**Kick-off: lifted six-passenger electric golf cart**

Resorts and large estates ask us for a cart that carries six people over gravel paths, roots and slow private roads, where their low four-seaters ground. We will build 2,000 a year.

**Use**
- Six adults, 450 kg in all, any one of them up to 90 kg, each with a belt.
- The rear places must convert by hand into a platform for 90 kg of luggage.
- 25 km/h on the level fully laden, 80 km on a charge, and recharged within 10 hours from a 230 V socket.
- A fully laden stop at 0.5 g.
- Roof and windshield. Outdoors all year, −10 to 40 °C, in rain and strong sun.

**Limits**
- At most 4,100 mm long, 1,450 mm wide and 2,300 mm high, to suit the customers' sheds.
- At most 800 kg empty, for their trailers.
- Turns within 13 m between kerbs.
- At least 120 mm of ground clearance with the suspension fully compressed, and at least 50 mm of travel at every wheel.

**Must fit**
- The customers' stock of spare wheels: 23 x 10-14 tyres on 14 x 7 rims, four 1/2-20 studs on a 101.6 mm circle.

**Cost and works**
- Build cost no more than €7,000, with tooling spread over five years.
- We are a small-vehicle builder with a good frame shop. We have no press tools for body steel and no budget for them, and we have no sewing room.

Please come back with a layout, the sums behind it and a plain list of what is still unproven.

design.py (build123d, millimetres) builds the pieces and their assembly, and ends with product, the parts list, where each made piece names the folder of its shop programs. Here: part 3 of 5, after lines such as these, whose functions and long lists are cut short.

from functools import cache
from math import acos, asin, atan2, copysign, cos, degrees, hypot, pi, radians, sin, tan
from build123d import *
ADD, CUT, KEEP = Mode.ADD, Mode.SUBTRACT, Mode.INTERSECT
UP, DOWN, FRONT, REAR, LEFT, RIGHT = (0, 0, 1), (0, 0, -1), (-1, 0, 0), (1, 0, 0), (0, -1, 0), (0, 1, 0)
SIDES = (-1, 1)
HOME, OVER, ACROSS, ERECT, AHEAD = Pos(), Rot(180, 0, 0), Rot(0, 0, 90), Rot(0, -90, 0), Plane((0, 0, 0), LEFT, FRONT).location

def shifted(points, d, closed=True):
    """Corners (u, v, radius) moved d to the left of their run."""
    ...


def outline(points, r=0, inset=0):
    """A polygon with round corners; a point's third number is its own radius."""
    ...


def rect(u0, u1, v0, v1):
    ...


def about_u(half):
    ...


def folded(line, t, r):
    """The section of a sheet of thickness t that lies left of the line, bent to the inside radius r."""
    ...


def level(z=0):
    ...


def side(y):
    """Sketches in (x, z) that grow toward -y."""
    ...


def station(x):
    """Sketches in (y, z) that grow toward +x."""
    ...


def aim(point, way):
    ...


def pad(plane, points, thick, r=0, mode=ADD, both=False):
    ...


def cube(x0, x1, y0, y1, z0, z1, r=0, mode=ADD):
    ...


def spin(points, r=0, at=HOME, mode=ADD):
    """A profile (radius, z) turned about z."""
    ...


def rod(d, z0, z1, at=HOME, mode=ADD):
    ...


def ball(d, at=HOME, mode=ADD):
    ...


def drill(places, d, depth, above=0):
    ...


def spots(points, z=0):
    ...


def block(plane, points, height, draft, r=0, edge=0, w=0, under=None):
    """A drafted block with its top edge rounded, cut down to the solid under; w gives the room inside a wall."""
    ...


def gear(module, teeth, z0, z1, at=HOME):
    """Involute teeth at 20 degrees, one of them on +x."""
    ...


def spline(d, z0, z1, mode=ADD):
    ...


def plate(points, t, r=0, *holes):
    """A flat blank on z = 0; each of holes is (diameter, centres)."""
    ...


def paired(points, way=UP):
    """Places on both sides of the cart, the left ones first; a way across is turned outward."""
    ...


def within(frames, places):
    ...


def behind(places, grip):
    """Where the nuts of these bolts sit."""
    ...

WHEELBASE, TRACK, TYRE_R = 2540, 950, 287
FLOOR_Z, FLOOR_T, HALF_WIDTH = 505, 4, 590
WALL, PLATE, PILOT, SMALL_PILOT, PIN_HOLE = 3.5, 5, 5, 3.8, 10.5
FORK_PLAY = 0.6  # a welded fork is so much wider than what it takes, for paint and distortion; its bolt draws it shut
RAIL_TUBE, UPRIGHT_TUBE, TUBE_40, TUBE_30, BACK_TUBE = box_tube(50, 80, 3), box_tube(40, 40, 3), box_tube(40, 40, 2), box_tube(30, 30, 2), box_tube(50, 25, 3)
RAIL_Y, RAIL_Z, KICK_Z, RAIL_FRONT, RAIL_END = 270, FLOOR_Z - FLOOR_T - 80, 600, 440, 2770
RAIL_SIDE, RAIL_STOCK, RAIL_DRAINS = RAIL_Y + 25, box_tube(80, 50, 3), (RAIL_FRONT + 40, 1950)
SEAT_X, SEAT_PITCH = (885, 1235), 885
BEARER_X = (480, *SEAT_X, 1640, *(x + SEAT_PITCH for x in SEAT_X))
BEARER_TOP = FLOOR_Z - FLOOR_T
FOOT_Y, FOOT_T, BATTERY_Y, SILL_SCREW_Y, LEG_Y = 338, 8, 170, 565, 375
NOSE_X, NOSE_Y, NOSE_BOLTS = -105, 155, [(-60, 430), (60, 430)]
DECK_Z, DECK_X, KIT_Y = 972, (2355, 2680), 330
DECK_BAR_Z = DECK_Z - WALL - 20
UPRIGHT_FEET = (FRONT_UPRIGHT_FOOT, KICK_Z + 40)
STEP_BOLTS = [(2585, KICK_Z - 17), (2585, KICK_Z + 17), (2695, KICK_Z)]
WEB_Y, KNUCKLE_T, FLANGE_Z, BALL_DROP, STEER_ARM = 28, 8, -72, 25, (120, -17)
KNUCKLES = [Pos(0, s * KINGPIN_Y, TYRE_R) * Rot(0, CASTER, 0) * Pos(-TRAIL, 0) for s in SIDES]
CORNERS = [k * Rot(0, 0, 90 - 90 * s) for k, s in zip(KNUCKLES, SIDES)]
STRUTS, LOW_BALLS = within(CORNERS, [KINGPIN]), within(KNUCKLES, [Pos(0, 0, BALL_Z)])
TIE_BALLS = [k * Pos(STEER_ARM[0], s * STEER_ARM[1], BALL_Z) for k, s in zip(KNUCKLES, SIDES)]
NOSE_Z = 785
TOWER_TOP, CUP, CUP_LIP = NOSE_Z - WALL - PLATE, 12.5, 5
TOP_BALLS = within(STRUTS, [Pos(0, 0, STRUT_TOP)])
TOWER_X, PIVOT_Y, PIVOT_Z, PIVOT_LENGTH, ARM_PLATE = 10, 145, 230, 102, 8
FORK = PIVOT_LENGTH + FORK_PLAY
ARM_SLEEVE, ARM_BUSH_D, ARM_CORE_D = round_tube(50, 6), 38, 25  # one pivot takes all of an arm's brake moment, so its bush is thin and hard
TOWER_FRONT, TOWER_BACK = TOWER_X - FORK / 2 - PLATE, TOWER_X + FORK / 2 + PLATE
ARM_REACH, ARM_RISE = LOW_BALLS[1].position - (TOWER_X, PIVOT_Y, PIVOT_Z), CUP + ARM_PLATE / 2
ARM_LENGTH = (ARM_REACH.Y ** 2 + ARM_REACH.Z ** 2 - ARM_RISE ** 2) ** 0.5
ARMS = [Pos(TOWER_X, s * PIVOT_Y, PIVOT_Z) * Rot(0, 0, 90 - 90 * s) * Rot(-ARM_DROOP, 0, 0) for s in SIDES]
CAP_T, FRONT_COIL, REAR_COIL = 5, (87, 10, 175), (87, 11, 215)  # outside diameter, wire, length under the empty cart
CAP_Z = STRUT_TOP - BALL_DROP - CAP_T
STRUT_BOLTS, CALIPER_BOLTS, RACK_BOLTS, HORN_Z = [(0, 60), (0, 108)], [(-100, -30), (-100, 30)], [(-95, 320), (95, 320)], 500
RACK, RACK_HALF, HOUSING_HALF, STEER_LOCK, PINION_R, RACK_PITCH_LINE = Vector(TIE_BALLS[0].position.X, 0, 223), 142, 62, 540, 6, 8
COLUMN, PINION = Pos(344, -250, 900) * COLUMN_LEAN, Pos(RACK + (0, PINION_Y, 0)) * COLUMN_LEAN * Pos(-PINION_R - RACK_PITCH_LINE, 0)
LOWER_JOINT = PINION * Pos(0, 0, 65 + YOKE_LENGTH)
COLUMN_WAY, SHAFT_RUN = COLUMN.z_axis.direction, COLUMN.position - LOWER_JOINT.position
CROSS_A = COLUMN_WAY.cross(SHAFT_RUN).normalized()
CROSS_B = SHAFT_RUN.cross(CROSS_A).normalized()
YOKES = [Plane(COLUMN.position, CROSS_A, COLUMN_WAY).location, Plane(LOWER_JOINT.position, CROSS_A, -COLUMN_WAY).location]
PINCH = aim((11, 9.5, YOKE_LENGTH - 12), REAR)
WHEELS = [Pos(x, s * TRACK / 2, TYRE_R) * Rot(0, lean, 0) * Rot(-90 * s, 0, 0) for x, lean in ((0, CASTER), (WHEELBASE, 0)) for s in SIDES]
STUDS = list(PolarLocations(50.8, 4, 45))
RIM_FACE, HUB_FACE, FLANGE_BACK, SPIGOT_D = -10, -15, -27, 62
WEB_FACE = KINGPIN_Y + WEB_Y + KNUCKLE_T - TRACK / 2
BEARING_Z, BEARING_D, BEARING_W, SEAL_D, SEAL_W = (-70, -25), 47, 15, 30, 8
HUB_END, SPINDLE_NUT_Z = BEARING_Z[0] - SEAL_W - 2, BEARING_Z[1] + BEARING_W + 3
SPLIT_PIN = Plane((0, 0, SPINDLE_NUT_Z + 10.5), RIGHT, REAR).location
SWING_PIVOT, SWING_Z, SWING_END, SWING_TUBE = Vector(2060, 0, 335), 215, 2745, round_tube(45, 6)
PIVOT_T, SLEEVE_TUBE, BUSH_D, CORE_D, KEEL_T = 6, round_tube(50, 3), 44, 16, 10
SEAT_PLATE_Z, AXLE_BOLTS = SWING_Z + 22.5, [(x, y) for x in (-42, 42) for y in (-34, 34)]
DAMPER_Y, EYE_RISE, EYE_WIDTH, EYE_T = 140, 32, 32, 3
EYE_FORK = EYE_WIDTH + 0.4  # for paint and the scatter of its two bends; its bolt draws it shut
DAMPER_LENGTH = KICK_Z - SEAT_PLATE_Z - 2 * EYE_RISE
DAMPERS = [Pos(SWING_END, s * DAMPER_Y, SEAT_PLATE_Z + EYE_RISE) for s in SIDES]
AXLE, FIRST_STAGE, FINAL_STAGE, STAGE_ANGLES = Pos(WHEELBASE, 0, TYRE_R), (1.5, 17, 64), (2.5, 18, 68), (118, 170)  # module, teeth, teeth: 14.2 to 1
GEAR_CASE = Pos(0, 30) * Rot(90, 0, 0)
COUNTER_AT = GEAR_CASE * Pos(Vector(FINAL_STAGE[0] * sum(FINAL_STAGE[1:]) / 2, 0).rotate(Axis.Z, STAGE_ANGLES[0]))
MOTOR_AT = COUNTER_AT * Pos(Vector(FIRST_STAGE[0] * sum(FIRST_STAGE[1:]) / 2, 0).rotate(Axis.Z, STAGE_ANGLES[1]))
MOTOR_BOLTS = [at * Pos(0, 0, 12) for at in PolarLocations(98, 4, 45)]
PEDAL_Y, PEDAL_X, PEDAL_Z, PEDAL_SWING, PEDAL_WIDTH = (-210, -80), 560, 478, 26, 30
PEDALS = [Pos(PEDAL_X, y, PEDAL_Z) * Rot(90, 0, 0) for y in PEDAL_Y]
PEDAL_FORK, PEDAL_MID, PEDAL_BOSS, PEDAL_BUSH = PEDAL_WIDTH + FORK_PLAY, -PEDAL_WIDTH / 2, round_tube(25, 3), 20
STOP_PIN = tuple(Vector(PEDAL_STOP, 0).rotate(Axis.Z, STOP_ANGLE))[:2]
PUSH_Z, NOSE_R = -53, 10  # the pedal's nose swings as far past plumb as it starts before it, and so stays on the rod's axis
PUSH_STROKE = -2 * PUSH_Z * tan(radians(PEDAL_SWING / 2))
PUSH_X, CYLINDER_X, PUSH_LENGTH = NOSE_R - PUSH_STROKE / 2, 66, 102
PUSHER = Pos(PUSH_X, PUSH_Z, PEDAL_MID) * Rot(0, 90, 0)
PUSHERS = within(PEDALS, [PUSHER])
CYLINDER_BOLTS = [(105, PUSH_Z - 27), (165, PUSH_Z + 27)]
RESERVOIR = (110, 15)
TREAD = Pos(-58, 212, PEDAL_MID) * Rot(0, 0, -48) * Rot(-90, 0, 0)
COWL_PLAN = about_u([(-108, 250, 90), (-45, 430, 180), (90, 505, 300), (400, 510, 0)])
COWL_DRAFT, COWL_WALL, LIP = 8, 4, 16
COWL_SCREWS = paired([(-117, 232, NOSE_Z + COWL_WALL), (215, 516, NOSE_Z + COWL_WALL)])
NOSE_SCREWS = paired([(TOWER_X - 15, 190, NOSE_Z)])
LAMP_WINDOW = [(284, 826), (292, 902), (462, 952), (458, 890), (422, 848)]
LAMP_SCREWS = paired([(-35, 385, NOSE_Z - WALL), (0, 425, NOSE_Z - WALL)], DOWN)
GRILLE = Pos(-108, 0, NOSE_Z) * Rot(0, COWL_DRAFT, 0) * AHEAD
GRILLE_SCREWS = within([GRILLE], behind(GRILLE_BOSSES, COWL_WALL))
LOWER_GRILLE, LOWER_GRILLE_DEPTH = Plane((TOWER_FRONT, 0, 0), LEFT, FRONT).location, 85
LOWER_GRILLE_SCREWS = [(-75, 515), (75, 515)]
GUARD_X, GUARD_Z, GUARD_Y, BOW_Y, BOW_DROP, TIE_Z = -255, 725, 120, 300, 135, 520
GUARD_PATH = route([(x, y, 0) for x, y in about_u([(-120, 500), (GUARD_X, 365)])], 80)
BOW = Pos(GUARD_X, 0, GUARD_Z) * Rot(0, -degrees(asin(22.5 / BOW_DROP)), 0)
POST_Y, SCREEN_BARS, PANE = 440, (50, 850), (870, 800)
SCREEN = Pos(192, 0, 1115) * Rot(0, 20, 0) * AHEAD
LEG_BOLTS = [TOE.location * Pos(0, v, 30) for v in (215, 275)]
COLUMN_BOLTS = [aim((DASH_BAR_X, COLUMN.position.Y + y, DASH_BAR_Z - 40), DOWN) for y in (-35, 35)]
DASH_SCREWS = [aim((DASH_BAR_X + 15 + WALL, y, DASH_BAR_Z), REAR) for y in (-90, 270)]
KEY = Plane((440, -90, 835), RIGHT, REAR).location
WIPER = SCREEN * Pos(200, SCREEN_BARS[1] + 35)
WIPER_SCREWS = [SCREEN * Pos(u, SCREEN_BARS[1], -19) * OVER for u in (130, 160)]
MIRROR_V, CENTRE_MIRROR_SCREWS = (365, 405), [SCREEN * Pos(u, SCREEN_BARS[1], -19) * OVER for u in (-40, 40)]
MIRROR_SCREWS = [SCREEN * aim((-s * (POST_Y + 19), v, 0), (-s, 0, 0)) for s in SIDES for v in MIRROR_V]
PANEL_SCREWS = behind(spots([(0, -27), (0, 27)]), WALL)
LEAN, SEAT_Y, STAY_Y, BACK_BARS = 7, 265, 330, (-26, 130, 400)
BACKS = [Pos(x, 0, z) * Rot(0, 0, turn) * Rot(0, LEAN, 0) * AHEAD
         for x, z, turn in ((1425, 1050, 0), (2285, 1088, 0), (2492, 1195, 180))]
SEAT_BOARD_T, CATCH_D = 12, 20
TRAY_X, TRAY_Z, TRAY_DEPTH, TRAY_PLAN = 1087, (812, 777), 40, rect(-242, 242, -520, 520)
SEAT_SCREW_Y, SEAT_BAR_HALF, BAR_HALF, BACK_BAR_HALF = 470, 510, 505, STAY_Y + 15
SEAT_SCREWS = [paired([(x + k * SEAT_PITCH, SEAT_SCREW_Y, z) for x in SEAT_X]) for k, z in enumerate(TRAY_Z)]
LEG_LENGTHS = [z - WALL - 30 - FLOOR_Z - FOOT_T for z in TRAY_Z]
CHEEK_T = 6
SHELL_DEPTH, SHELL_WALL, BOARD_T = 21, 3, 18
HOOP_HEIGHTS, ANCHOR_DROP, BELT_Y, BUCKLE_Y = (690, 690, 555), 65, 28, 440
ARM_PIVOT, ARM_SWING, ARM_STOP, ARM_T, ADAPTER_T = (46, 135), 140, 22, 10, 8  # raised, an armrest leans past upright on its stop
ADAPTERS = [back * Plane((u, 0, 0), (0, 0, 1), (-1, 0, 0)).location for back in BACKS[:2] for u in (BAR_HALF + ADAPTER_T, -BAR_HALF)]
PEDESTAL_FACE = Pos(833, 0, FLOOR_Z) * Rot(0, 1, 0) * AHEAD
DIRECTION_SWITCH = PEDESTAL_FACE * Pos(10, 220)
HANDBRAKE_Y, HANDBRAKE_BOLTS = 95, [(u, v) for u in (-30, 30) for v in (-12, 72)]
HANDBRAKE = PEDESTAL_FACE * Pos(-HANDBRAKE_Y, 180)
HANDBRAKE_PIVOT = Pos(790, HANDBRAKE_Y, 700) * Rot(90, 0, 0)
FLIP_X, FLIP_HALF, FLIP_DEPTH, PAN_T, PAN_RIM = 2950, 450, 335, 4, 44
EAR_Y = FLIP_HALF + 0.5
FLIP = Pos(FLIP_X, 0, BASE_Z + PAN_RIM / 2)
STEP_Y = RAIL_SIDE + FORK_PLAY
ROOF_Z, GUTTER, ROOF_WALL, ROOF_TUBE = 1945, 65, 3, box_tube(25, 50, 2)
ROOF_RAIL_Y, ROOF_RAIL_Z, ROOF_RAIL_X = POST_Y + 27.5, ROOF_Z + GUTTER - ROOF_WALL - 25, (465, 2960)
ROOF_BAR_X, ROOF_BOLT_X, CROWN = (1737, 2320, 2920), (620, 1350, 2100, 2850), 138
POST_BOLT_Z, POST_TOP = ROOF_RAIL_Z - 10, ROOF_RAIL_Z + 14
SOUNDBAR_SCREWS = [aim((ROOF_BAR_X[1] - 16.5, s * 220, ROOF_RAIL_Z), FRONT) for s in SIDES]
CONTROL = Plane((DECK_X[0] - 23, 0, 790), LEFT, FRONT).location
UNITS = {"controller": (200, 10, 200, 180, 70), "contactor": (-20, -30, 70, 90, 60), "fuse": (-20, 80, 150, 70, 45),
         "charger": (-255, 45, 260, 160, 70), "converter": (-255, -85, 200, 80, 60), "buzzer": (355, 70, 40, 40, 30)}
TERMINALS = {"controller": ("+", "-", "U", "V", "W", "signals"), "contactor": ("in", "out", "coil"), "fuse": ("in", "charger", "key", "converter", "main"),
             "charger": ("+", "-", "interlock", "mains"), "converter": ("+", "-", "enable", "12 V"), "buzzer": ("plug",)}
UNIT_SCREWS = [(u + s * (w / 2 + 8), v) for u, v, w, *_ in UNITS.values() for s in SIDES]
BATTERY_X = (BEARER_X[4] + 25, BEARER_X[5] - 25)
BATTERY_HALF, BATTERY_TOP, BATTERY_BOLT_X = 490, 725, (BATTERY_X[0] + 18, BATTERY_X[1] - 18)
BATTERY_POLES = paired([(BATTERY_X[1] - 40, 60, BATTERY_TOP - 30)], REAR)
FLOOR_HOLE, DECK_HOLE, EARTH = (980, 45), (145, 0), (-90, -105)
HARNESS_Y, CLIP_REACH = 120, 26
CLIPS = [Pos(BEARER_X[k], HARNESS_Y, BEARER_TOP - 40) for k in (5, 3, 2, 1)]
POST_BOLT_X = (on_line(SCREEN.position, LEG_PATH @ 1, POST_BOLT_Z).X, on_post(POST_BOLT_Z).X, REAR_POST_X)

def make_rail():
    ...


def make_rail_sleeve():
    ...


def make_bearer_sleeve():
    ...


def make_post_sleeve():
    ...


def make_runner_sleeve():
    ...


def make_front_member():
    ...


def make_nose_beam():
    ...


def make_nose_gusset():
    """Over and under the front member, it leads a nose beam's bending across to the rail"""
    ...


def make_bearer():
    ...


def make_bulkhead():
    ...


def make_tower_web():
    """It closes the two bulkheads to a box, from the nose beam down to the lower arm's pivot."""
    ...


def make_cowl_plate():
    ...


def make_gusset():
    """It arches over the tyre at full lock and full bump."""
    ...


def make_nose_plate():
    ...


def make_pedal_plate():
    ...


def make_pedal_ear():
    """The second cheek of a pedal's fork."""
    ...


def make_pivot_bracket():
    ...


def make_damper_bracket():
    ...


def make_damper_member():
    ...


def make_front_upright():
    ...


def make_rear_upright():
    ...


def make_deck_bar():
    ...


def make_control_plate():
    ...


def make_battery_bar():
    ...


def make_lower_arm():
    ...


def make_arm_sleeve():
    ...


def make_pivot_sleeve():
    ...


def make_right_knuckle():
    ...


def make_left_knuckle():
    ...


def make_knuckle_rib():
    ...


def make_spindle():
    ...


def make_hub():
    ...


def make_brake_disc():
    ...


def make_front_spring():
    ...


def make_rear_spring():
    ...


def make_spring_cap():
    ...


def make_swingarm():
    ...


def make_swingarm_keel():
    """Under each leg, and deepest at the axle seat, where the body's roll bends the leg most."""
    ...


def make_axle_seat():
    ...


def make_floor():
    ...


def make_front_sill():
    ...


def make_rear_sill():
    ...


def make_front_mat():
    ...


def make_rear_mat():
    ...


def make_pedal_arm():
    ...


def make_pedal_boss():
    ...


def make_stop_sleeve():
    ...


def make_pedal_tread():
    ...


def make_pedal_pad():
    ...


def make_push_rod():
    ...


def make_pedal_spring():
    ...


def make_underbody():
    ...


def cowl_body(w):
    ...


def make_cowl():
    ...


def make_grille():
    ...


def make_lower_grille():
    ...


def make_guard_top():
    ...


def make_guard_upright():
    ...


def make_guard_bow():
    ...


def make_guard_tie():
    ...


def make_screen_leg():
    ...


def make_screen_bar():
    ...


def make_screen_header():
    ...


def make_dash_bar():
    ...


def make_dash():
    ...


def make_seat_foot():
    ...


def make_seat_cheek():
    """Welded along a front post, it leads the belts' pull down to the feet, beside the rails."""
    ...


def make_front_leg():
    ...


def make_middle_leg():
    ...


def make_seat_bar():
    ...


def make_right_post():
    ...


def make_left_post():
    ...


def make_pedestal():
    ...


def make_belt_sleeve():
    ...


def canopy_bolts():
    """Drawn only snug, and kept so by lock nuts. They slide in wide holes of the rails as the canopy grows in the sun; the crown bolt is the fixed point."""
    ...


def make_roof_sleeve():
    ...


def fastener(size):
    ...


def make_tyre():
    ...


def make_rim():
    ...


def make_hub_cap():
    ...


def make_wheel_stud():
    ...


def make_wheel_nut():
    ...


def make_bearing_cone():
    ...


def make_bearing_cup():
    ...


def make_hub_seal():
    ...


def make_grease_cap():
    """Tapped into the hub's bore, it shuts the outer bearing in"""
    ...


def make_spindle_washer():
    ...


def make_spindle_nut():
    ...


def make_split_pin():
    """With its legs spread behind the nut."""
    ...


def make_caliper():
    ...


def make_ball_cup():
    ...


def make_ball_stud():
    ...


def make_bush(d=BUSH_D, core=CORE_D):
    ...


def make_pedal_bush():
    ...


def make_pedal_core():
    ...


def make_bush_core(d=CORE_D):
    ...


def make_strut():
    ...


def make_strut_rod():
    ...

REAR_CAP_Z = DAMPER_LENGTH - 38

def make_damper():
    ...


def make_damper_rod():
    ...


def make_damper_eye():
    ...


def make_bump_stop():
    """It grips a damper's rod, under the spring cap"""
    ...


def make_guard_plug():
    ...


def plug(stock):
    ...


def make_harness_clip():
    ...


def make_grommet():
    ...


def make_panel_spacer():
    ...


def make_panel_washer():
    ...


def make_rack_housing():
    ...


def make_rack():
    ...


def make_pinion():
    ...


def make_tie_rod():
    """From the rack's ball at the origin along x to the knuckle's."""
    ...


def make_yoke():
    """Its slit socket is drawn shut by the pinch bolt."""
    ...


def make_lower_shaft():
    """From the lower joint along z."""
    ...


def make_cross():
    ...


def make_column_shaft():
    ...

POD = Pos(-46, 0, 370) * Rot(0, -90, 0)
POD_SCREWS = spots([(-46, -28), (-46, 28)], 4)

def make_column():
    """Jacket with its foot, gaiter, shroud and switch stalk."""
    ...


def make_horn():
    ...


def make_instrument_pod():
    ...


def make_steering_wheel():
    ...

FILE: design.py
def make_transaxle():
    half, (u, _, v) = TRACK / 2, MOTOR_AT.position
    with BuildPart() as p:
        for s in SIDES:
            at = Pos(0, s * half) * Rot(-90 * s, 0, 0)
            rod(60, -half, -62, at)
            add(at * Solid.extrude(level(WEB_FACE - KNUCKLE_T) * outline(rect(-120, 0, -46, 46), 12), (0, 0, KNUCKLE_T)))
            cube(-58, 58, s * RAIL_Y - 47, s * RAIL_Y + 47, SEAT_PLATE_Z + 10 - TYRE_R, SEAT_PLATE_Z + 22 - TYRE_R, 8)
            drill([at * Pos(x, y, WEB_FACE) for x, y in CALIPER_BOLTS], 11, KNUCKLE_T)
            drill(spots([(x, s * RAIL_Y + y) for x, y in AXLE_BOLTS], SEAT_PLATE_Z + 22 - TYRE_R), 11, 12)
        pad(side(160), [(100, -100, 95), (100, 100, 90), (u + 60, v + 75, 60), (u - 75, v + 75, 70), (u - 75, v - 60, 60), (-90, -100, 90)], 120)
        rod(216, -15, 0, MOTOR_AT)
        rod(30.1, -half, half, aim((0, 0, 0), RIGHT), CUT)
        for at, d, z0, z1 in ((GEAR_CASE, 180, -95, -57), (GEAR_CASE, 90.2, -115.1, -19.9), (COUNTER_AT, 104, -52, -25), (COUNTER_AT, 54, -95, -25), (COUNTER_AT, 20.1, -115.1, -16.9), (MOTOR_AT, 32, -52, 0)):
            rod(d, z0, z1, at, CUT)
        drill(within([MOTOR_AT], MOTOR_BOLTS), 8, 27)
    return p.part


def make_axle_shaft():
    """Both half-shafts with their flanges and studs, and the final gear."""
    with BuildPart() as p:
        for s in SIDES:
            wheel = Pos(0, s * TRACK / 2) * Rot(-90 * s, 0, 0)
            spin([(0, -TRACK / 2), (15, -TRACK / 2), (15, FLANGE_BACK), (64, FLANGE_BACK), (64, HUB_FACE), (SPIGOT_D / 2, HUB_FACE), (SPIGOT_D / 2, 0), (0, 0)], at=wheel)
            for at in STUDS:
                rod(12.7, HUB_FACE, 26, wheel * at)
        rod(90, -115, -20, GEAR_CASE)  # differential
        gear(*FINAL_STAGE[::2], -91, -61, GEAR_CASE * Rot(0, 0, STAGE_ANGLES[0]))
    return p.part


def make_countershaft():
    with BuildPart() as p:
        rod(20, -115, -17)
        gear(*FIRST_STAGE[::2], -48, -29, Rot(0, 0, STAGE_ANGLES[1]))
        gear(*FINAL_STAGE[:2], -92, -60, Rot(0, 0, STAGE_ANGLES[0] + 180 + 180 / FINAL_STAGE[1]))
    return p.part


MOTOR_STUDS = [aim((0, 105, z), RIGHT) for z in (100, 135, 170)]


def make_motor():
    fins = [(r, 40 + 16 * k + dz) for k in range(11) for r, dz in ((78, 0), (85, 2), (85, 8), (78, 10))]
    with BuildPart() as p:
        spin([(0, 0), (108, 0), (108, 12), (78, 12), *fins, (78, 230), (0, 230)])
        for at in MOTOR_STUDS:
            rod(10, -35, 0, at)
        spin([(0, 0), (10.05, 0), (10.05, 20), (60, 20), (60, 200), (0, 200)], mode=CUT)
        drill(MOTOR_BOLTS, 9, 12)
    return p.part

def make_rotor():
    with BuildPart() as p:
        spin([(0, -28), (10, -28), (10, 20.1), (59.9, 20.1), (59.9, 199.9), (0, 199.9)])
        gear(*FIRST_STAGE[:2], -49, -28, Rot(0, 0, STAGE_ANGLES[1] + 180 + 180 / FIRST_STAGE[1]))
    return p.part


def make_throttle_sensor():
    """In the pedal's frame."""
    with BuildPart() as p:
        pad(level(-30), rect(CYLINDER_X, 195, PUSH_Z - 15, PUSH_Z + 15), 30, 2)
        for at in spots(CYLINDER_BOLTS):
            rod(30, -10, 0, at)
        rod(10, CYLINDER_X - PUSH_X, PUSH_LENGTH + PUSH_STROKE + 0.1, PUSHER, CUT)
        drill(spots(CYLINDER_BOLTS), 9, 10)
    return p.part


def make_master_cylinder():
    """It has the throttle sensor's mounting, and a reservoir whose cap lies level with the floor."""
    with BuildPart() as p:
        add(make_throttle_sensor())
        rod(28, PUSH_Z + 10, FLOOR_Z - PEDAL_Z, aim((RESERVOIR[0], 0, -RESERVOIR[1]), RIGHT))
    return p.part


def make_handbrake():
    """Its cover and ratchet, on the pedestal's front."""
    def face(z, out=0):
        return PEDESTAL_FACE.position.X + (z - FLOOR_Z) * tan(radians(1)) - out, z
    with BuildPart() as p:
        pad(Plane(HANDBRAKE), rect(-44, 44, -27, 100), 6, 6)
        pad(side(HANDBRAKE_Y + 19), [face(662, 1), face(780, 1), (765, 715, 12), (765, 668, 6)], 38)
        rod(12, -10, 10, HANDBRAKE_PIVOT, CUT)
        add(HANDBRAKE_PIVOT * Solid.extrude(level(-6.1) * outline([(22, -14.1), (22, 22), (-60, 90), (-60, -14.1)]), (0, 0, 12.2)), mode=CUT)
        drill(within([HANDBRAKE], spots(HANDBRAKE_BOLTS, 6)), 9, 6)
    return p.part


def make_handbrake_lever():
    with BuildPart() as p:
        pad(level(-6), [(14, -14, 13), (14, 14, 13), (-100, 10), (-100, -14)], 12)
        rod(11.9, -9.9, 9.9)
        spin([(0, 90), (15, 90), (16, 195, 6), (6, 195), (6, 205), (0, 205)], at=Pos(0, -2) * Rot(0, -90, 0))
    return p.part


def panel_unit(width, height, rotary=True):
    with BuildPart() as p:
        add(block(level(), rect(-width / 2, width / 2, -height / 2, height / 2), 19, 6, width / 2 - 6, 4))
        rod(24, -22, 0)
        drill(PANEL_SCREWS, SMALL_PILOT, WALL + 16.5)
        if rotary:
            rod(10.1, -10, 19, mode=CUT)
            rod(16, -10, -5, mode=CUT)
    return p.part


def knob(length, width):
    with BuildPart() as p:
        spin([(0, -9.9), (7.9, -9.9), (7.9, -5.1), (5, -5.1), (5, 19.2), (0, 19.2)])
        add(block(level(19.2), rect(-width / 2, width / 2, -length / 2, length / 2), 20, 3, width / 3))
    return p.part


def make_direction_switch():
    return panel_unit(70, 88)


def make_charge_socket():
    return panel_unit(62, 82, False)


def make_key_switch():
    return panel_unit(44, 74)


def make_right_headlamp():
    with BuildPart() as p:
        add(cowl_body(COWL_WALL + 1))
        add(cowl_body(1) & Solid.extrude(station(-150) * outline(LAMP_WINDOW, 20, 14), (250, 0, 0)))  # the lens in its bezel
        add(block(level(NOSE_Z), shifted(COWL_PLAN, -48), 300, 3), mode=CUT)
        pad(station(-150), [(270, NOSE_Z), (270, 910), (480, 970), (500, NOSE_Z)], 270, mode=KEEP)
        drill(LAMP_SCREWS[2:], SMALL_PILOT, 22)
    return p.part


def make_left_headlamp():
    return make_right_headlamp().mirror(Plane.XZ)


def make_tail_lamp():
    with BuildPart() as p:
        add(block(level(), rect(-75, 75, -45, 45), 40, 10, 20, 8))
        drill([Pos(s * 45, 0) * OVER for s in SIDES], SMALL_PILOT, 18)
    return p.part


def make_pane():
    return plate(rect(-PANE[0] / 2, PANE[0] / 2, 0, PANE[1]), 5, 12)


def make_pane_seal():
    with BuildPart() as p:
        cube(-PANE[0] / 2, PANE[0] / 2, 0, PANE[1], 0, 2, 12)
        cube(10 - PANE[0] / 2, PANE[0] / 2 - 10, 12, PANE[1] - 12, 0, 2, 4, CUT)
    return p.part


def make_wiper_motor():
    with BuildPart() as p:
        cube(-85, 40, -48, 22, -19, -15, 6)
        cube(-25, 212, -110, 22, -90, -19, 22)
        rod(22, -19, 24)
        rod(10.1, -40, 24, mode=CUT)
        rod(16, -40, -34, mode=CUT)
        drill(within([WIPER.inverse()], WIPER_SCREWS), 7, 4)
    return p.part


def make_wiper_shaft():
    with BuildPart() as p:
        spin([(0, -39.9), (7.9, -39.9), (7.9, -34.1), (5, -34.1), (5, 26), (0, 26)])
        spline(8, 26, 39)
        rod(8, 39, 52)
    return p.part


def make_wiper_arm():
    """Its own spring presses the blade on the glass."""
    with BuildPart() as p:
        rod(28, 26, 40)
        pad(level(31), [(5, 12), (-335, -178, 20), (-425, -192, 4), (-422, -216, 4), (-325, -202, 30), (12, -12)], 8)
        add(Pos(-375, -198, 0) * Rot(0, 0, 5) * Solid.extrude(level(22) * outline(rect(-245, 245, -9, 9), 4), (0, 0, 12)))
        spline(8.06, 26, 40, CUT)
    return p.part


def make_left_mirror():
    v0, v1 = MIRROR_V
    base = SCREEN * Pos(POST_Y + 15, (v0 + v1) / 2, 0)
    with BuildPart() as p:
        add(base * Solid.extrude(station(0) * outline(rect(-32, 32, -14, 14), 8), (4, 0, 0)))
        rod(18, 2, 90, base * aim((0, 0, 0), REAR))
        add(Pos(378, -592, 1527) * Rot(0, 4, 0) * block(Plane(AHEAD), rect(-64, 64, -92, 92), 48, 8, 24, 14))
        rod(26, -45, 45, Pos(338, -535, 1497) * Rot(0, 15, 0))
        drill(MIRROR_SCREWS[:2], 7, 4)
    return p.part


def make_right_mirror():
    return make_left_mirror().mirror(Plane.XZ)


def make_centre_mirror():
    with BuildPart() as p:
        cube(-55, 55, -14, 14, -19, -15, 6)
        rod(16, -60, -19)
        add(Pos(0, -50, -80) * block(level(), rect(-120, 120, -35, 35), 26, 10, 20, 8))
        cube(-8, 8, -40, 0, -62, -50)
        drill(spots([(-40, 0), (40, 0)], -15), 7, 4)
    return p.part


def belt(height, bulge):
    top, low = height - ANCHOR_DROP, BACK_BARS[0]
    with BuildPart() as p:
        pad(station(-22), folded([(top - 17, 12), (top - 35, 88), (200, bulge), (low - 10, bulge), (low - 10, 45)], 2, 0.7 * (bulge - 70)), 44)
        cube(-24, 24, top - 24, top + 20, 10, 14, 8)
        cube(-25, 25, 120, 185, bulge - 10, bulge + 8, 6)
        cube(-26, 26, low - 24, low + 24, 0, 52, 8)
        drill([Pos(0, top, 14)], 11, 4)
        drill([Pos(0, low) * OVER], 10, 20)
    return p.part


def make_seat_belt():
    return belt(HOOP_HEIGHTS[0], 155)


def make_rear_belt():
    return belt(HOOP_HEIGHTS[2], 98)


def make_seat_screw():
    with BuildPart() as p:
        add(fastener("TAPPING 6.3x16") & Solid.make_cylinder(4, 16, level(-16)))
        with BuildSketch():
            RegularPolygon(6.5, 6, major_radius=False)
        extrude(amount=4)
        rod(6, 4, 12)
        ball(10, Pos(0, 0, 13))
    return p.part


def make_seat_catch():
    """Its throat snaps over a seat screw's ball; a firm pull lifts the bench off."""
    top = WALL + SEAT_BOARD_T
    with BuildPart() as p:
        spin([(7, 4.5), (CATCH_D / 2 + 0.1, 4.5), (CATCH_D / 2 + 0.1, top), (14, top), (14, top + 4), (5.2, top + 4), (5.2, 11.6), (4.3, 10), (4.3, 8.5)])
    return p.part


def make_buckle():
    with BuildPart() as p:
        pad(level(), rect(-15, 15, -15, 15), 14, 6)
        add(Pos(0, -6, 12) * Rot(6, 0, 0) * block(level(), rect(-11, 11, -4, 4), 26, 1))
        add(Pos(0, -10, 104) * Rot(186, 0, 0) * block(level(), rect(-25, 25, -15, 15), 72, 3, 9))
        drill([OVER], 10, 13)
    return p.part


def make_soundbar():
    with BuildPart() as p:
        spin(about_u([(0, 322), (40, 322), (42, 332), (52, 332, 4), (52, 300), (48, 296)]), at=aim((ROOF_BAR_X[1] + 12, 0, 1878), RIGHT))
        for s in SIDES:
            cube(ROOF_BAR_X[1] - 16.5, ROOF_BAR_X[1] - 12.5, s * 200, s * 240, 1900, ROOF_RAIL_Z + 15)
        drill(SOUNDBAR_SCREWS, 7, 4)
    return p.part


def make_battery():
    """Its feet and poles lie in recesses, so that it lifts out between the seat bars."""
    with BuildPart() as p:
        cube(*BATTERY_X, -BATTERY_HALF, BATTERY_HALF, FLOOR_Z, BATTERY_TOP, 12)
        cube(BATTERY_X[1] - 60, BATTERY_X[1], -110, 110, BATTERY_TOP - 60, BATTERY_TOP, mode=CUT)
        for at in BATTERY_POLES:
            rod(12, -20, 0, at)
        for at in paired([(x, BATTERY_Y, FLOOR_Z + PLATE) for x in BATTERY_BOLT_X]):
            rod(44, 0, BATTERY_TOP - FLOOR_Z, at, CUT)
            drill([at], 9, PLATE)
    return p.part


def terminals(name):
    (u, v, w, h, depth), count = UNITS[name], len(TERMINALS[name])
    pitch = Vector(w * (w > h), h * (w <= h)) * (0.9 / count)
    return {label: Pos(Vector(u, v, depth) + pitch * (k - (count - 1) / 2)) for k, label in enumerate(TERMINALS[name])}


def unit(name):
    u, v, w, h, depth = UNITS[name]
    with BuildPart() as p:
        cube(u - w / 2, u + w / 2, v - h / 2, v + h / 2, 0, depth, 5)
        cube(u - w / 2 - 16, u + w / 2 + 16, v - 12, v + 12, 0, 4, 4)
        for at in terminals(name).values():
            rod(8, 0, 10, at)
        drill(spots([(u + s * (w / 2 + 8), v) for s in SIDES], 4), 6.6, 4)
    return p.part


# ---- The cart

PLACES, HARDWARE = {}, {}


def copies(name, part, places):
    PLACES[name] = places
    return [at * part for at in places]


def fasten(name, size, places):
    HARDWARE[name] = {"bought": size}
    return copies(name, fastener(size), places)


def sleeved(name, part, places):
    """Sleeves right under these heads or nuts."""
    return copies(name, part, within(places, [Pos(0, 0, part.bounding_box().min.X) * ERECT]))


def ends(bars, half):
    return [at * Plane((s * half, 0, 0), RIGHT, (s, 0, 0)).location for at in bars for s in SIDES]


def both(x, y, z, turn=HOME):
    return [Pos(x, s * y, z) * turn for s in SIDES]


def flats(y, t):
    """A plate sketched in (x, z) on each side of the cart, with its inner face at y."""
    return [side(-y).location, side(y + t).location]


if __name__ == "__main__":
    front, sleeves = WHEELS[:2], both(SWING_PIVOT.X, RAIL_Y, SWING_PIVOT.Z, ACROSS)
    pivot_bolts = [aim((TOWER_BACK, s * PIVOT_Y, PIVOT_Z), REAR) for s in SIDES]
    swing_bolts = paired([(SWING_PIVOT.X, RAIL_Y + FORK / 2 + PIVOT_T, SWING_PIVOT.Z)], RIGHT)
    eye_bolts = [aim(at.position + (0, s * (EYE_FORK / 2 + EYE_T), z), (0, s, 0)) for z in (0, DAMPER_LENGTH) for at, s in zip(DAMPERS, SIDES)]
    low_cups, top_cups = [at * Pos(s * ARM_REACH.X, ARM_LENGTH, ARM_RISE) for at, s in zip(ARMS, SIDES)], [Pos(at.position) * OVER for at in TOP_BALLS]
    tie_ways = [(at.position - RACK - (0, s * RACK_HALF, 0)).normalized() for at, s in zip(TIE_BALLS, SIDES)]
    foot_bolts = paired([(x + k * SEAT_PITCH, FOOT_Y, FLOOR_Z + FOOT_T) for k in (0, 1) for x in SEAT_X])
    battery_bolts = paired([(x, BATTERY_Y, FLOOR_Z + PLATE) for x in BATTERY_BOLT_X])
    toe_bolts, kit_bolts = paired([(BEARER_X[0], FOOT_Y, FLOOR_Z + WALL)]), paired([(x, KIT_Y, DECK_Z + 60) for x in DECK_X])
    guard_bolts = [aim((NOSE_X - PLATE, y, z), FRONT) for y, z in NOSE_BOLTS]
    step_bolts = paired([(x, STEP_Y + 8, z) for x, z in STEP_BOLTS], RIGHT)
    post_bolts = paired([(x, ROOF_RAIL_Y + 12.5, POST_BOLT_Z) for x in POST_BOLT_X], RIGHT)
    brake_bolts = within([HANDBRAKE], spots(HANDBRAKE_BOLTS, 6))
    pedal_bolts, flip_bolts = within(PEDALS, [Pos(0, 0, -PEDAL_FORK - PLATE) * OVER]), paired([(FLIP_X, EAR_Y + PLATE, FLIP.position.Z)], RIGHT)
    arm_faces = [at * turn for at, turn in zip(ADAPTERS, [Pos(*ARM_PIVOT) * OVER, Pos(*ARM_PIVOT, ADAPTER_T)] * 2)]
    arm_bolts, crown_bolt = within(arm_faces, [Pos(0, 0, ARM_T + 0.7)]), [Pos(ROOF_BAR_X[0], 0, ROOF_Z + CROWN)]
    anchors = [back * Pos(0, height - ANCHOR_DROP) for back, height in zip(BACKS, HOOP_HEIGHTS)]
    belts, low_bars = spots([(s * BELT_Y, 0) for s in SIDES]), within(BACKS, [Pos(0, BACK_BARS[0])])
    buckles = spots([(s * BUCKLE_Y, 0) for s in SIDES])
    backrests, rear_bench = within(BACKS, [Pos(0, 0, SHELL_DEPTH)]), [FLIP * Pos(150 - FLIP_DEPTH, 0, PAN_T - PAN_RIM / 2)]
    belt_bolts, leg_bolts = within(low_bars, behind(belts + buckles, 25)), within(both(0, POST_Y, 0), LEG_BOLTS)
    floor_nuts = [Pos(at.position.X, at.position.Y, BEARER_TOP - 40) * OVER for at in battery_bolts + foot_bolts + toe_bolts]
    kit_nuts, step_nuts, post_nuts = behind(kit_bolts, 100 + WALL), behind(step_bolts, 58 + FORK_PLAY), behind(post_bolts, 55)
    column_nuts, rack_bolts = behind(COLUMN_BOLTS, 55), [aim((TOWER_BACK + 12, y, z), REAR) for y, z in RACK_BOLTS]
    axle_bolts, unit_screws = within(both(WHEELBASE, RAIL_Y, SEAT_PLATE_Z + 22), spots(AXLE_BOLTS)), within([CONTROL], spots(UNIT_SCREWS, 4))
    pedal_stops, cylinder_bolts, earth_screw = within(PEDALS, [Pos(*STOP_PIN, -PEDAL_FORK - PLATE) * OVER]), within(PEDALS, behind(spots(CYLINDER_BOLTS), 10)), [CONTROL * Pos(EARTH)]
    back_bars = within(BACKS, [Pos(0, BACK_BARS[2], -12.5)]) + [BACKS[2] * Pos(0, BACK_BARS[1], -12.5)]
    on_plastic = NOSE_SCREWS + within([LOWER_GRILLE], spots(LOWER_GRILLE_SCREWS, 3))
    roof_washers = [Pos(at.position.X, at.position.Y, ROOF_RAIL_Z - 25) * OVER for at in canopy_bolts() + crown_bolt]
    pedal_mids, horn = within(PEDALS, [Pos(0, 0, PEDAL_MID)]), aim((TOWER_BACK, 0, HORN_Z), REAR)
    assembly = Compound(children=[
        *copies("Rail", make_rail(), both(0, RAIL_Y, 0)),  # Rail
        *copies("Rail plug", plug(RAIL_TUBE), [Plane((RAIL_END, s * RAIL_Y, KICK_Z), RIGHT, REAR).location for s in SIDES]),  # Rail plug
        *copies("Front member", make_front_member(), [Pos(RAIL_FRONT - 25, 0, RAIL_Z) * ACROSS]),  # Front member
        *copies("Nose beam", make_nose_beam(), both((RAIL_FRONT - 50 + NOSE_X + PLATE) / 2, NOSE_Y, RAIL_Z)),  # Nose beam

        *copies("Nose gusset", make_nose_gusset(), [at for z in (RAIL_Z + 40, RAIL_Z - 40 - PLATE) for at in (Pos(0, 0, z + PLATE) * OVER, Pos(0, 0, z))]),  # Nose gusset
        *copies("Bearer", make_bearer(), [Pos(x, 0, BEARER_TOP - 20) * ACROSS for x in BEARER_X]),  # Bearer
        *copies("Battery bar", make_battery_bar(), both(sum(BATTERY_X) / 2, BATTERY_Y, BEARER_TOP - 20)),  # Battery bar
        *copies("Bulkhead", make_bulkhead(), [station(x).location for x in (TOWER_FRONT, TOWER_BACK - PLATE)]),  # Bulkhead
        *copies("Tower web", make_tower_web(), flats(PIVOT_Y, PLATE)),  # Tower web
        *copies("Gusset", make_gusset(), flats(RAIL_SIDE, PLATE)),  # Gusset
        *copies("Cowl plate", make_cowl_plate(), [HOME]),  # Cowl plate
        *copies("Nose plate", make_nose_plate(), [station(x).location for x in (NOSE_X, NOSE_X - PLATE)]),  # Nose plate
        *copies("Pedal plate", make_pedal_plate(), PEDALS),  # Pedal plate
        *copies("Pedal ear", make_pedal_ear(), within(PEDALS, [Pos(0, 0, -PEDAL_FORK - PLATE)])),  # Pedal ear
        *copies("Pivot bracket", make_pivot_bracket(), both(SWING_PIVOT.X, RAIL_Y, RAIL_Z - 40, OVER)),  # Pivot bracket
        *copies("Damper member", make_damper_member(), [Pos(SWING_END, 0, KICK_Z + 20) * ACROSS]),  # Damper member
        *copies("Damper bracket", make_damper_bracket(), both(SWING_END, DAMPER_Y, SEAT_PLATE_Z) + both(SWING_END, DAMPER_Y, KICK_Z, OVER)),  # Damper bracket
        *copies("Front upright", make_front_upright(), both(DECK_X[0], RAIL_Y, UPRIGHT_FEET[0], ERECT)),  # Front upright
        *copies("Rear upright", make_rear_upright(), both(DECK_X[1], RAIL_Y, (UPRIGHT_FEET[1] + DECK_BAR_Z - 20) / 2, ERECT)),  # Rear upright
        *copies("Deck bar", make_deck_bar(), [Pos(x, 0, DECK_BAR_Z) * ACROSS for x in DECK_X]),  # Deck bar
        *copies("Control plate", make_control_plate(), [CONTROL * Pos(0, 0, -3)]),  # Control plate
        *sleeved("Rail sleeve", make_rail_sleeve(), step_nuts),  # Rail sleeve
        *sleeved("Bearer sleeve", make_bearer_sleeve(), floor_nuts + kit_nuts),  # Bearer sleeve
        *sleeved("Post sleeve", make_post_sleeve(), leg_bolts + column_nuts + post_nuts),  # Post sleeve
        *sleeved("Runner sleeve", make_runner_sleeve(), kit_bolts),  # Runner sleeve
        *sleeved("Belt sleeve", make_belt_sleeve(), belt_bolts),  # Belt sleeve
        *sleeved("Roof sleeve", make_roof_sleeve(), post_bolts),  # Roof sleeve

        *copies("Lower arm", make_lower_arm(), [at * Rot(0, 90 - 90 * s, 0) * Pos(0, 0, -ARM_PLATE / 2) for at, s in zip(ARMS, SIDES)]),  # Lower arm
        *copies("Arm sleeve", make_arm_sleeve(), ARMS),  # Arm sleeve
        *copies("Arm bush", make_bush(ARM_BUSH_D, ARM_CORE_D), ARMS),  # Arm bush
        *copies("Arm bush core", make_bush_core(ARM_CORE_D), ARMS),  # Arm bush core
        *copies("Pivot sleeve", make_pivot_sleeve(), sleeves),  # Pivot sleeve
        *copies("Bush", make_bush(), sleeves),  # Bush
        *copies("Bush core", make_bush_core(), sleeves),  # Bush core
        *fasten("Pivot bolt", "ISO4017 M12x130", pivot_bolts + swing_bolts),  # Pivot bolt
        *fasten("Pivot nut", "ISO7040 M12", behind(pivot_bolts, FORK + 2 * PLATE) + behind(swing_bolts, FORK + 2 * PIVOT_T)),  # Pivot nut
        *copies("Ball cup", make_ball_cup(), low_cups + top_cups),  # Ball cup
        *copies("Ball stud", make_ball_stud(), LOW_BALLS + within(TOP_BALLS, [OVER])),  # Ball stud
        *fasten("Cup nut", "ISO7040 M12", behind(low_cups, CUP + ARM_PLATE) + behind(top_cups, CUP + PLATE)),  # Cup nut
        *fasten("Stud nut", "ISO7040 M12", within(LOW_BALLS + TIE_BALLS, [Pos(0, 0, BALL_DROP + KNUCKLE_T)])),  # Stud nut
        *copies("Left knuckle", make_left_knuckle(), KNUCKLES[:1]),  # Left knuckle
        *copies("Right knuckle", make_right_knuckle(), KNUCKLES[1:]),  # Right knuckle
        *copies("Knuckle rib", make_knuckle_rib(), within(CORNERS, [station(x).location for x in (-30 - PLATE, 30)])),  # Knuckle rib
        *copies("Spindle", make_spindle(), front),  # Spindle
        *copies("Strut", make_strut(), STRUTS),  # Strut
        *copies("Strut rod", make_strut_rod(), STRUTS),  # Strut rod
        *copies("Front spring", make_front_spring(), within(STRUTS, [Pos(0, 0, CAP_Z - FRONT_COIL[2])])),  # Front spring
        *copies("Spring cap", make_spring_cap(), within(STRUTS, [Pos(0, 0, CAP_Z)]) + within(DAMPERS, [Pos(0, 0, REAR_CAP_Z)])),  # Spring cap
        *copies("Bump stop", make_bump_stop(), PLACES["Spring cap"]),  # Bump stop
        *fasten("Strut bolt", "ISO4017 M12x25", within(CORNERS, [aim((x, WEB_Y + KNUCKLE_T, z), RIGHT) for x, z in STRUT_BOLTS])),  # Strut bolt
        *copies("Hub", make_hub(), front),  # Hub
        *copies("Wheel stud", make_wheel_stud(), within(front, within(STUDS, [Pos(0, 0, FLANGE_BACK)]))),  # Wheel stud
        *copies("Bearing cone", make_bearing_cone(), within(front, [Pos(0, 0, z) for z in BEARING_Z])),  # Bearing cone
        *copies("Bearing cup", make_bearing_cup(), within(front, [Pos(0, 0, z) for z in BEARING_Z])),  # Bearing cup
        *copies("Hub seal", make_hub_seal(), within(front, [Pos(0, 0, HUB_END)])),  # Hub seal
        *copies("Spindle washer", make_spindle_washer(), within(front, [Pos(0, 0, BEARING_Z[1] + BEARING_W)])),  # Spindle washer
        *copies("Spindle nut", make_spindle_nut(), within(front, [Pos(0, 0, SPINDLE_NUT_Z)])),  # Spindle nut
        *copies("Split pin", make_split_pin(), within(front, [SPLIT_PIN])),  # Split pin
        *copies("Grease cap", make_grease_cap(), front),  # Grease cap
        *copies("Brake disc", make_brake_disc(), WHEELS),  # Brake disc
        *copies("Caliper", make_caliper(), WHEELS),  # Caliper
        *fasten("Caliper bolt", "ISO4017 M10x25", within(WHEELS, behind(spots(CALIPER_BOLTS, WEB_FACE), KNUCKLE_T))),  # Caliper bolt
        *copies("Rim", make_rim(), WHEELS),  # Rim
        *copies("Tyre", make_tyre(), WHEELS),  # Tyre
        *copies("Wheel nut", make_wheel_nut(), within(WHEELS, within(STUDS, [Pos(0, 0, 12)]))),  # Wheel nut
        *copies("Hub cap", make_hub_cap(), WHEELS),  # Hub cap

        *copies("Rack housing", make_rack_housing(), [HOME]),  # Rack housing
        *copies("Rack", make_rack(), [Pos(RACK)]),  # Rack
        *copies("Pinion", make_pinion(), [PINION]),  # Pinion
        *copies("Tie rod", make_tie_rod(), [Plane(RACK + (0, s * RACK_HALF, 0), way, way.cross(Vector(UP).cross(way))).location for way, s in zip(tie_ways, SIDES)]),  # Tie rod
        *copies("Tie stud", make_ball_stud(), TIE_BALLS),  # Tie stud
        *fasten("Rack bolt", "ISO4017 M8x30", rack_bolts),  # Rack bolt
        *fasten("Rack nut", "ISO7040 M8", behind(rack_bolts, 12 + PLATE)),  # Rack nut
        *copies("Lower shaft", make_lower_shaft(), [Plane(LOWER_JOINT.position, CROSS_B, SHAFT_RUN).location]),  # Lower shaft
        *copies("Cross", make_cross(), [Plane(at.position, CROSS_A, SHAFT_RUN).location for at in YOKES]),  # Cross
        *copies("Yoke", make_yoke(), YOKES),  # Yoke
        *fasten("Pinch bolt", "ISO4762 M8x20", within(YOKES, [PINCH])),  # Pinch bolt
        *copies("Column shaft", make_column_shaft(), [COLUMN]),  # Column shaft
        *copies("Column", make_column(), [COLUMN]),  # Column
        *fasten("Column bolt", "ISO4017 M8x65", COLUMN_BOLTS),  # Column bolt
        *fasten("Column nut", "ISO7040 M8", column_nuts),  # Column nut
        *copies("Steering wheel", make_steering_wheel(), [COLUMN]),  # Steering wheel
        *fasten("Steering nut", "ISO7040 M12", [COLUMN * Pos(0, 0, 520)]),  # Steering nut
        *copies("Instrument pod", make_instrument_pod(), [COLUMN * POD]),  # Instrument pod
        *fasten("Pod screw", "TAPPING 4.8x19", within([COLUMN * POD], POD_SCREWS)),  # Pod screw
        *copies("Horn", make_horn(), [horn]),  # Horn
        *fasten("Horn nut", "ISO7040 M8", behind([horn], PLATE)),  # Horn nut

        *copies("Swingarm", make_swingarm(), [HOME]),  # Swingarm
        *copies("Swingarm keel", make_swingarm_keel(), flats(RAIL_Y - KEEL_T / 2, KEEL_T)),  # Swingarm keel
        *copies("Axle seat", make_axle_seat(), both(WHEELBASE, RAIL_Y, SEAT_PLATE_Z)),  # Axle seat
        *copies("Transaxle", make_transaxle(), [AXLE]),  # Transaxle
        *copies("Axle shaft", make_axle_shaft(), [AXLE]),  # Axle shaft
        *copies("Countershaft", make_countershaft(), [AXLE * COUNTER_AT]),  # Countershaft
        *fasten("Axle bolt", "ISO4017 M10x35", axle_bolts),  # Axle bolt
        *fasten("Axle nut", "ISO7040 M10", behind(axle_bolts, 22)),  # Axle nut
        *copies("Motor", make_motor(), [AXLE * MOTOR_AT]),  # Motor
        *copies("Rotor", make_rotor(), [AXLE * MOTOR_AT]),  # Rotor
        *fasten("Motor screw", "ISO4017 M8x25", within([AXLE * MOTOR_AT], MOTOR_BOLTS)),  # Motor screw
        *copies("Damper", make_damper(), DAMPERS),  # Damper
        *copies("Damper rod", make_damper_rod(), DAMPERS),  # Damper rod
        *copies("Damper eye", make_damper_eye(), within(DAMPERS, [Pos(0, 0, DAMPER_LENGTH) * OVER])),  # Damper eye
        *copies("Rear spring", make_rear_spring(), within(DAMPERS, [Pos(0, 0, REAR_CAP_Z - REAR_COIL[2])])),  # Rear spring
        *fasten("Eye bolt", "ISO4017 M10x50", eye_bolts),  # Eye bolt
        *fasten("Eye nut", "ISO7040 M10", behind(eye_bolts, EYE_FORK + 2 * EYE_T)),  # Eye nut

        *copies("Floor", make_floor(), [Pos(0, 0, BEARER_TOP)]),  # Floor
        *copies("Grommet", make_grommet(), [Pos(*FLOOR_HOLE, BEARER_TOP)]),  # Grommet
        *copies("Front sill", make_front_sill(), [Pos((BEARER_X[0] + BEARER_X[3]) / 2, s * HALF_WIDTH) * Rot(0, 0, 90 - 90 * s) for s in SIDES]),  # Front sill
        *copies("Rear sill", make_rear_sill(), [Pos(sum(BEARER_X[4:]) / 2, s * HALF_WIDTH) * Rot(0, 0, 90 - 90 * s) for s in SIDES]),  # Rear sill
        *fasten("Sill screw", "TAPPING 6.3x19", paired([(x, SILL_SCREW_Y, FLOOR_Z + 2) for x in BEARER_X])),  # Sill screw
        *copies("Front mat", make_front_mat(), [Pos(0, 0, FLOOR_Z)]),  # Front mat
        *copies("Rear mat", make_rear_mat(), [Pos(0, 0, FLOOR_Z)]),  # Rear mat
        *copies("Pedal arm", make_pedal_arm(), within(pedal_mids, [Pos(0, 0, -4)])),  # Pedal arm
        *copies("Pedal boss", make_pedal_boss(), within(pedal_mids, [ERECT])),  # Pedal boss
        *copies("Pedal bush", make_pedal_bush(), pedal_mids),  # Pedal bush
        *copies("Pedal core", make_pedal_core(), pedal_mids),  # Pedal core
        *copies("Stop sleeve", make_stop_sleeve(), within(pedal_mids, [Pos(STOP_PIN) * ERECT])),  # Stop sleeve
        *copies("Pedal tread", make_pedal_tread(), within(PEDALS, [TREAD])),  # Pedal tread
        *copies("Pedal pad", make_pedal_pad(), within(PEDALS, [TREAD * Pos(0, 0, PLATE)])),  # Pedal pad
        *fasten("Pedal bolt", "ISO4017 M10x55", pedal_bolts),  # Pedal bolt
        *fasten("Pedal nut", "ISO7040 M10", behind(pedal_bolts, PEDAL_FORK + 2 * PLATE)),  # Pedal nut
        *fasten("Pedal stop", "ISO4762 M8x55", pedal_stops),  # Pedal stop
        *fasten("Stop nut", "ISO7040 M8", behind(pedal_stops, PEDAL_FORK + 2 * PLATE)),  # Stop nut
        *copies("Push rod", make_push_rod(), PUSHERS),  # Push rod
        *copies("Pedal spring", make_pedal_spring(), within(PUSHERS, [Pos(0, 0, 4)])),  # Pedal spring
        *copies("Master cylinder", make_master_cylinder(), PEDALS[:1]),  # Master cylinder
        *copies("Throttle sensor", make_throttle_sensor(), PEDALS[1:]),  # Throttle sensor
        *fasten("Cylinder bolt", "ISO4017 M8x30", cylinder_bolts),  # Cylinder bolt
        *fasten("Cylinder nut", "ISO7040 M8", behind(cylinder_bolts, 10 + PLATE)),  # Cylinder nut

        *copies("Battery", make_battery(), [HOME]),  # Battery
        *copies("Controller", unit("controller"), [CONTROL]),  # Controller
        *copies("Contactor", unit("contactor"), [CONTROL]),  # Contactor
        *copies("Fuse", unit("fuse"), [CONTROL]),  # Fuse
        *copies("Charger", unit("charger"), [CONTROL]),  # Charger
        *copies("Converter", unit("converter"), [CONTROL]),  # Converter
        *copies("Buzzer", unit("buzzer"), [CONTROL]),  # Buzzer
        *fasten("Unit screw", "ISO4762 M6x16", unit_screws),  # Unit screw
        *fasten("Earth screw", "ISO4762 M6x12", earth_screw),  # Earth screw
        *fasten("Unit nut", "ISO7040 M6", behind(unit_screws, 7) + behind(earth_screw, 3)),  # Unit nut

        *copies("Harness clip", make_harness_clip(), CLIPS),  # Harness clip
        *fasten("Clip screw", "TAPPING 6.3x13", within(CLIPS, [Pos(0, CLIP_REACH, -3) * OVER])),  # Clip screw
        *fasten("Floor bolt", "ISO4017 M8x65", battery_bolts + foot_bolts + toe_bolts),  # Floor bolt
        *fasten("Floor nut", "ISO7040 M8", floor_nuts),  # Floor nut

        *copies("Underbody", make_underbody(), [HOME]),  # Underbody
        *copies("Panel washer", make_panel_washer(), on_plastic),  # Panel washer
        *fasten("Underbody screw", "ISO4762 M6x20", within(on_plastic, [Pos(0, 0, 2)])),  # Underbody screw
        *fasten("Underbody nut", "ISO7040 M6", behind(on_plastic[:2], WALL + PLATE) + behind(on_plastic[2:], 3 + PLATE)),  # Underbody nut
        *copies("Left headlamp", make_left_headlamp(), [HOME]),  # Left headlamp
        *copies("Right headlamp", make_right_headlamp(), [HOME]),  # Right headlamp
        *fasten("Lamp screw", "TAPPING 4.8x19", LAMP_SCREWS),  # Lamp screw
        *copies("Cowl", make_cowl(), [HOME]),  # Cowl
        *fasten("Cowl screw", "TAPPING 4.8x16", COWL_SCREWS),  # Cowl screw
        *copies("Grille", make_grille(), [GRILLE]),  # Grille
        *fasten("Grille screw", "TAPPING 4.8x19", GRILLE_SCREWS),  # Grille screw
        *copies("Lower grille", make_lower_grille(), [LOWER_GRILLE]),  # Lower grille
        *copies("Guard top", make_guard_top(), [Pos(0, 0, GUARD_Z)]),  # Guard top
        *copies("Guard upright", make_guard_upright(), both(0, GUARD_Y, 0)),  # Guard upright
        *copies("Guard bow", make_guard_bow(), [BOW]),  # Guard bow
        *copies("Guard tie", make_guard_tie(), [Pos(GUARD_X, 0, TIE_Z) * ACROSS]),  # Guard tie
        *copies("Guard plug", make_guard_plug(), [aim(GUARD_PATH @ k + (0, 0, GUARD_Z), GUARD_PATH % k * s) for k, s in enumerate(SIDES)]),  # Guard plug
        *fasten("Guard bolt", "ISO4017 M10x25", guard_bolts),  # Guard bolt
        *fasten("Guard nut", "ISO7040 M10", behind(guard_bolts, 2 * PLATE)),  # Guard nut

        *copies("Screen leg", make_screen_leg(), both(0, POST_Y, 0)),  # Screen leg
        *copies("Screen bar", make_screen_bar(), [SCREEN * Pos(0, SCREEN_BARS[0])]),  # Screen bar
        *copies("Screen header", make_screen_header(), [SCREEN * Pos(0, SCREEN_BARS[1])]),  # Screen header
        *copies("Dash bar", make_dash_bar(), [HOME]),  # Dash bar
        *fasten("Leg bolt", "ISO4017 M8x50", leg_bolts),  # Leg bolt
        *fasten("Leg nut", "ISO7040 M8", behind(leg_bolts, 30 + WALL + PLATE)),  # Leg nut
        *copies("Panel spacer", make_panel_spacer(), within(leg_bolts, [Pos(0, 0, -30 - WALL)]) + within(kit_bolts, [Pos(0, 0, -60 - WALL)])),  # Panel spacer
        *copies("Dash", make_dash(), [HOME]),  # Dash
        *fasten("Dash screw", "TAPPING 6.3x16", DASH_SCREWS),  # Dash screw
        *copies("Key switch", make_key_switch(), [KEY]),  # Key switch
        *copies("Key", knob(26, 6), [KEY]),  # Key
        *copies("Pane seal", make_pane_seal(), [SCREEN * Pos(0, SCREEN_BARS[0], 15)]),  # Pane seal
        *copies("Pane", make_pane(), [SCREEN * Pos(0, SCREEN_BARS[0], 17)]),  # Pane
        *copies("Wiper motor", make_wiper_motor(), [WIPER]),  # Wiper motor
        *copies("Wiper shaft", make_wiper_shaft(), [WIPER]),  # Wiper shaft
        *copies("Wiper arm", make_wiper_arm(), [WIPER]),  # Wiper arm
        *fasten("Wiper nut", "ISO7040 M8", [WIPER * Pos(0, 0, 40)]),  # Wiper nut
        *copies("Centre mirror", make_centre_mirror(), [SCREEN * Pos(0, SCREEN_BARS[1])]),  # Centre mirror
        *copies("Left mirror", make_left_mirror(), [HOME]),  # Left mirror
        *copies("Right mirror", make_right_mirror(), [HOME]),  # Right mirror
        *fasten("Screen screw", "TAPPING 6.3x13", WIPER_SCREWS + CENTRE_MIRROR_SCREWS + MIRROR_SCREWS),  # Screen screw

        *copies("Seat foot", make_seat_foot(), [Pos(x + k * SEAT_PITCH, 0, FLOOR_Z) * Rot(0, 0, 90 - 90 * s) for k in (0, 1) for x in SEAT_X for s in SIDES]),  # Seat foot
        *copies("Front leg", make_front_leg(), [at for x in SEAT_X for at in both(x, LEG_Y, FLOOR_Z + FOOT_T + LEG_LENGTHS[0] / 2, ERECT)]),  # Front leg
        *copies("Middle leg", make_middle_leg(), [at for x in BEARER_X[4:] for at in both(x, LEG_Y, FLOOR_Z + FOOT_T + LEG_LENGTHS[1] / 2, ERECT)]),  # Middle leg
        *copies("Seat bar", make_seat_bar(), [Pos(x + k * SEAT_PITCH, 0, z - WALL - 15) * ACROSS for k, z in enumerate(TRAY_Z) for x in SEAT_X]),  # Seat bar
        *copies("Seat bar plug", plug(TUBE_30), ends(PLACES["Seat bar"], SEAT_BAR_HALF)),  # Seat bar plug
        *copies("Left post", make_left_post(), [HOME]),  # Left post
        *copies("Right post", make_right_post(), [HOME]),  # Right post
        *copies("Seat cheek", make_seat_cheek(), flats(STAY_Y - 15 - CHEEK_T, CHEEK_T)),  # Seat cheek
        *copies("Pedestal", make_pedestal(), [HOME]),  # Pedestal

        *copies("Seat screw", make_seat_screw(), SEAT_SCREWS[0] + SEAT_SCREWS[1]),  # Seat screw
        *copies("Direction switch", make_direction_switch(), [DIRECTION_SWITCH]),  # Direction switch
        *copies("Direction knob", knob(52, 16), [DIRECTION_SWITCH]),  # Direction knob
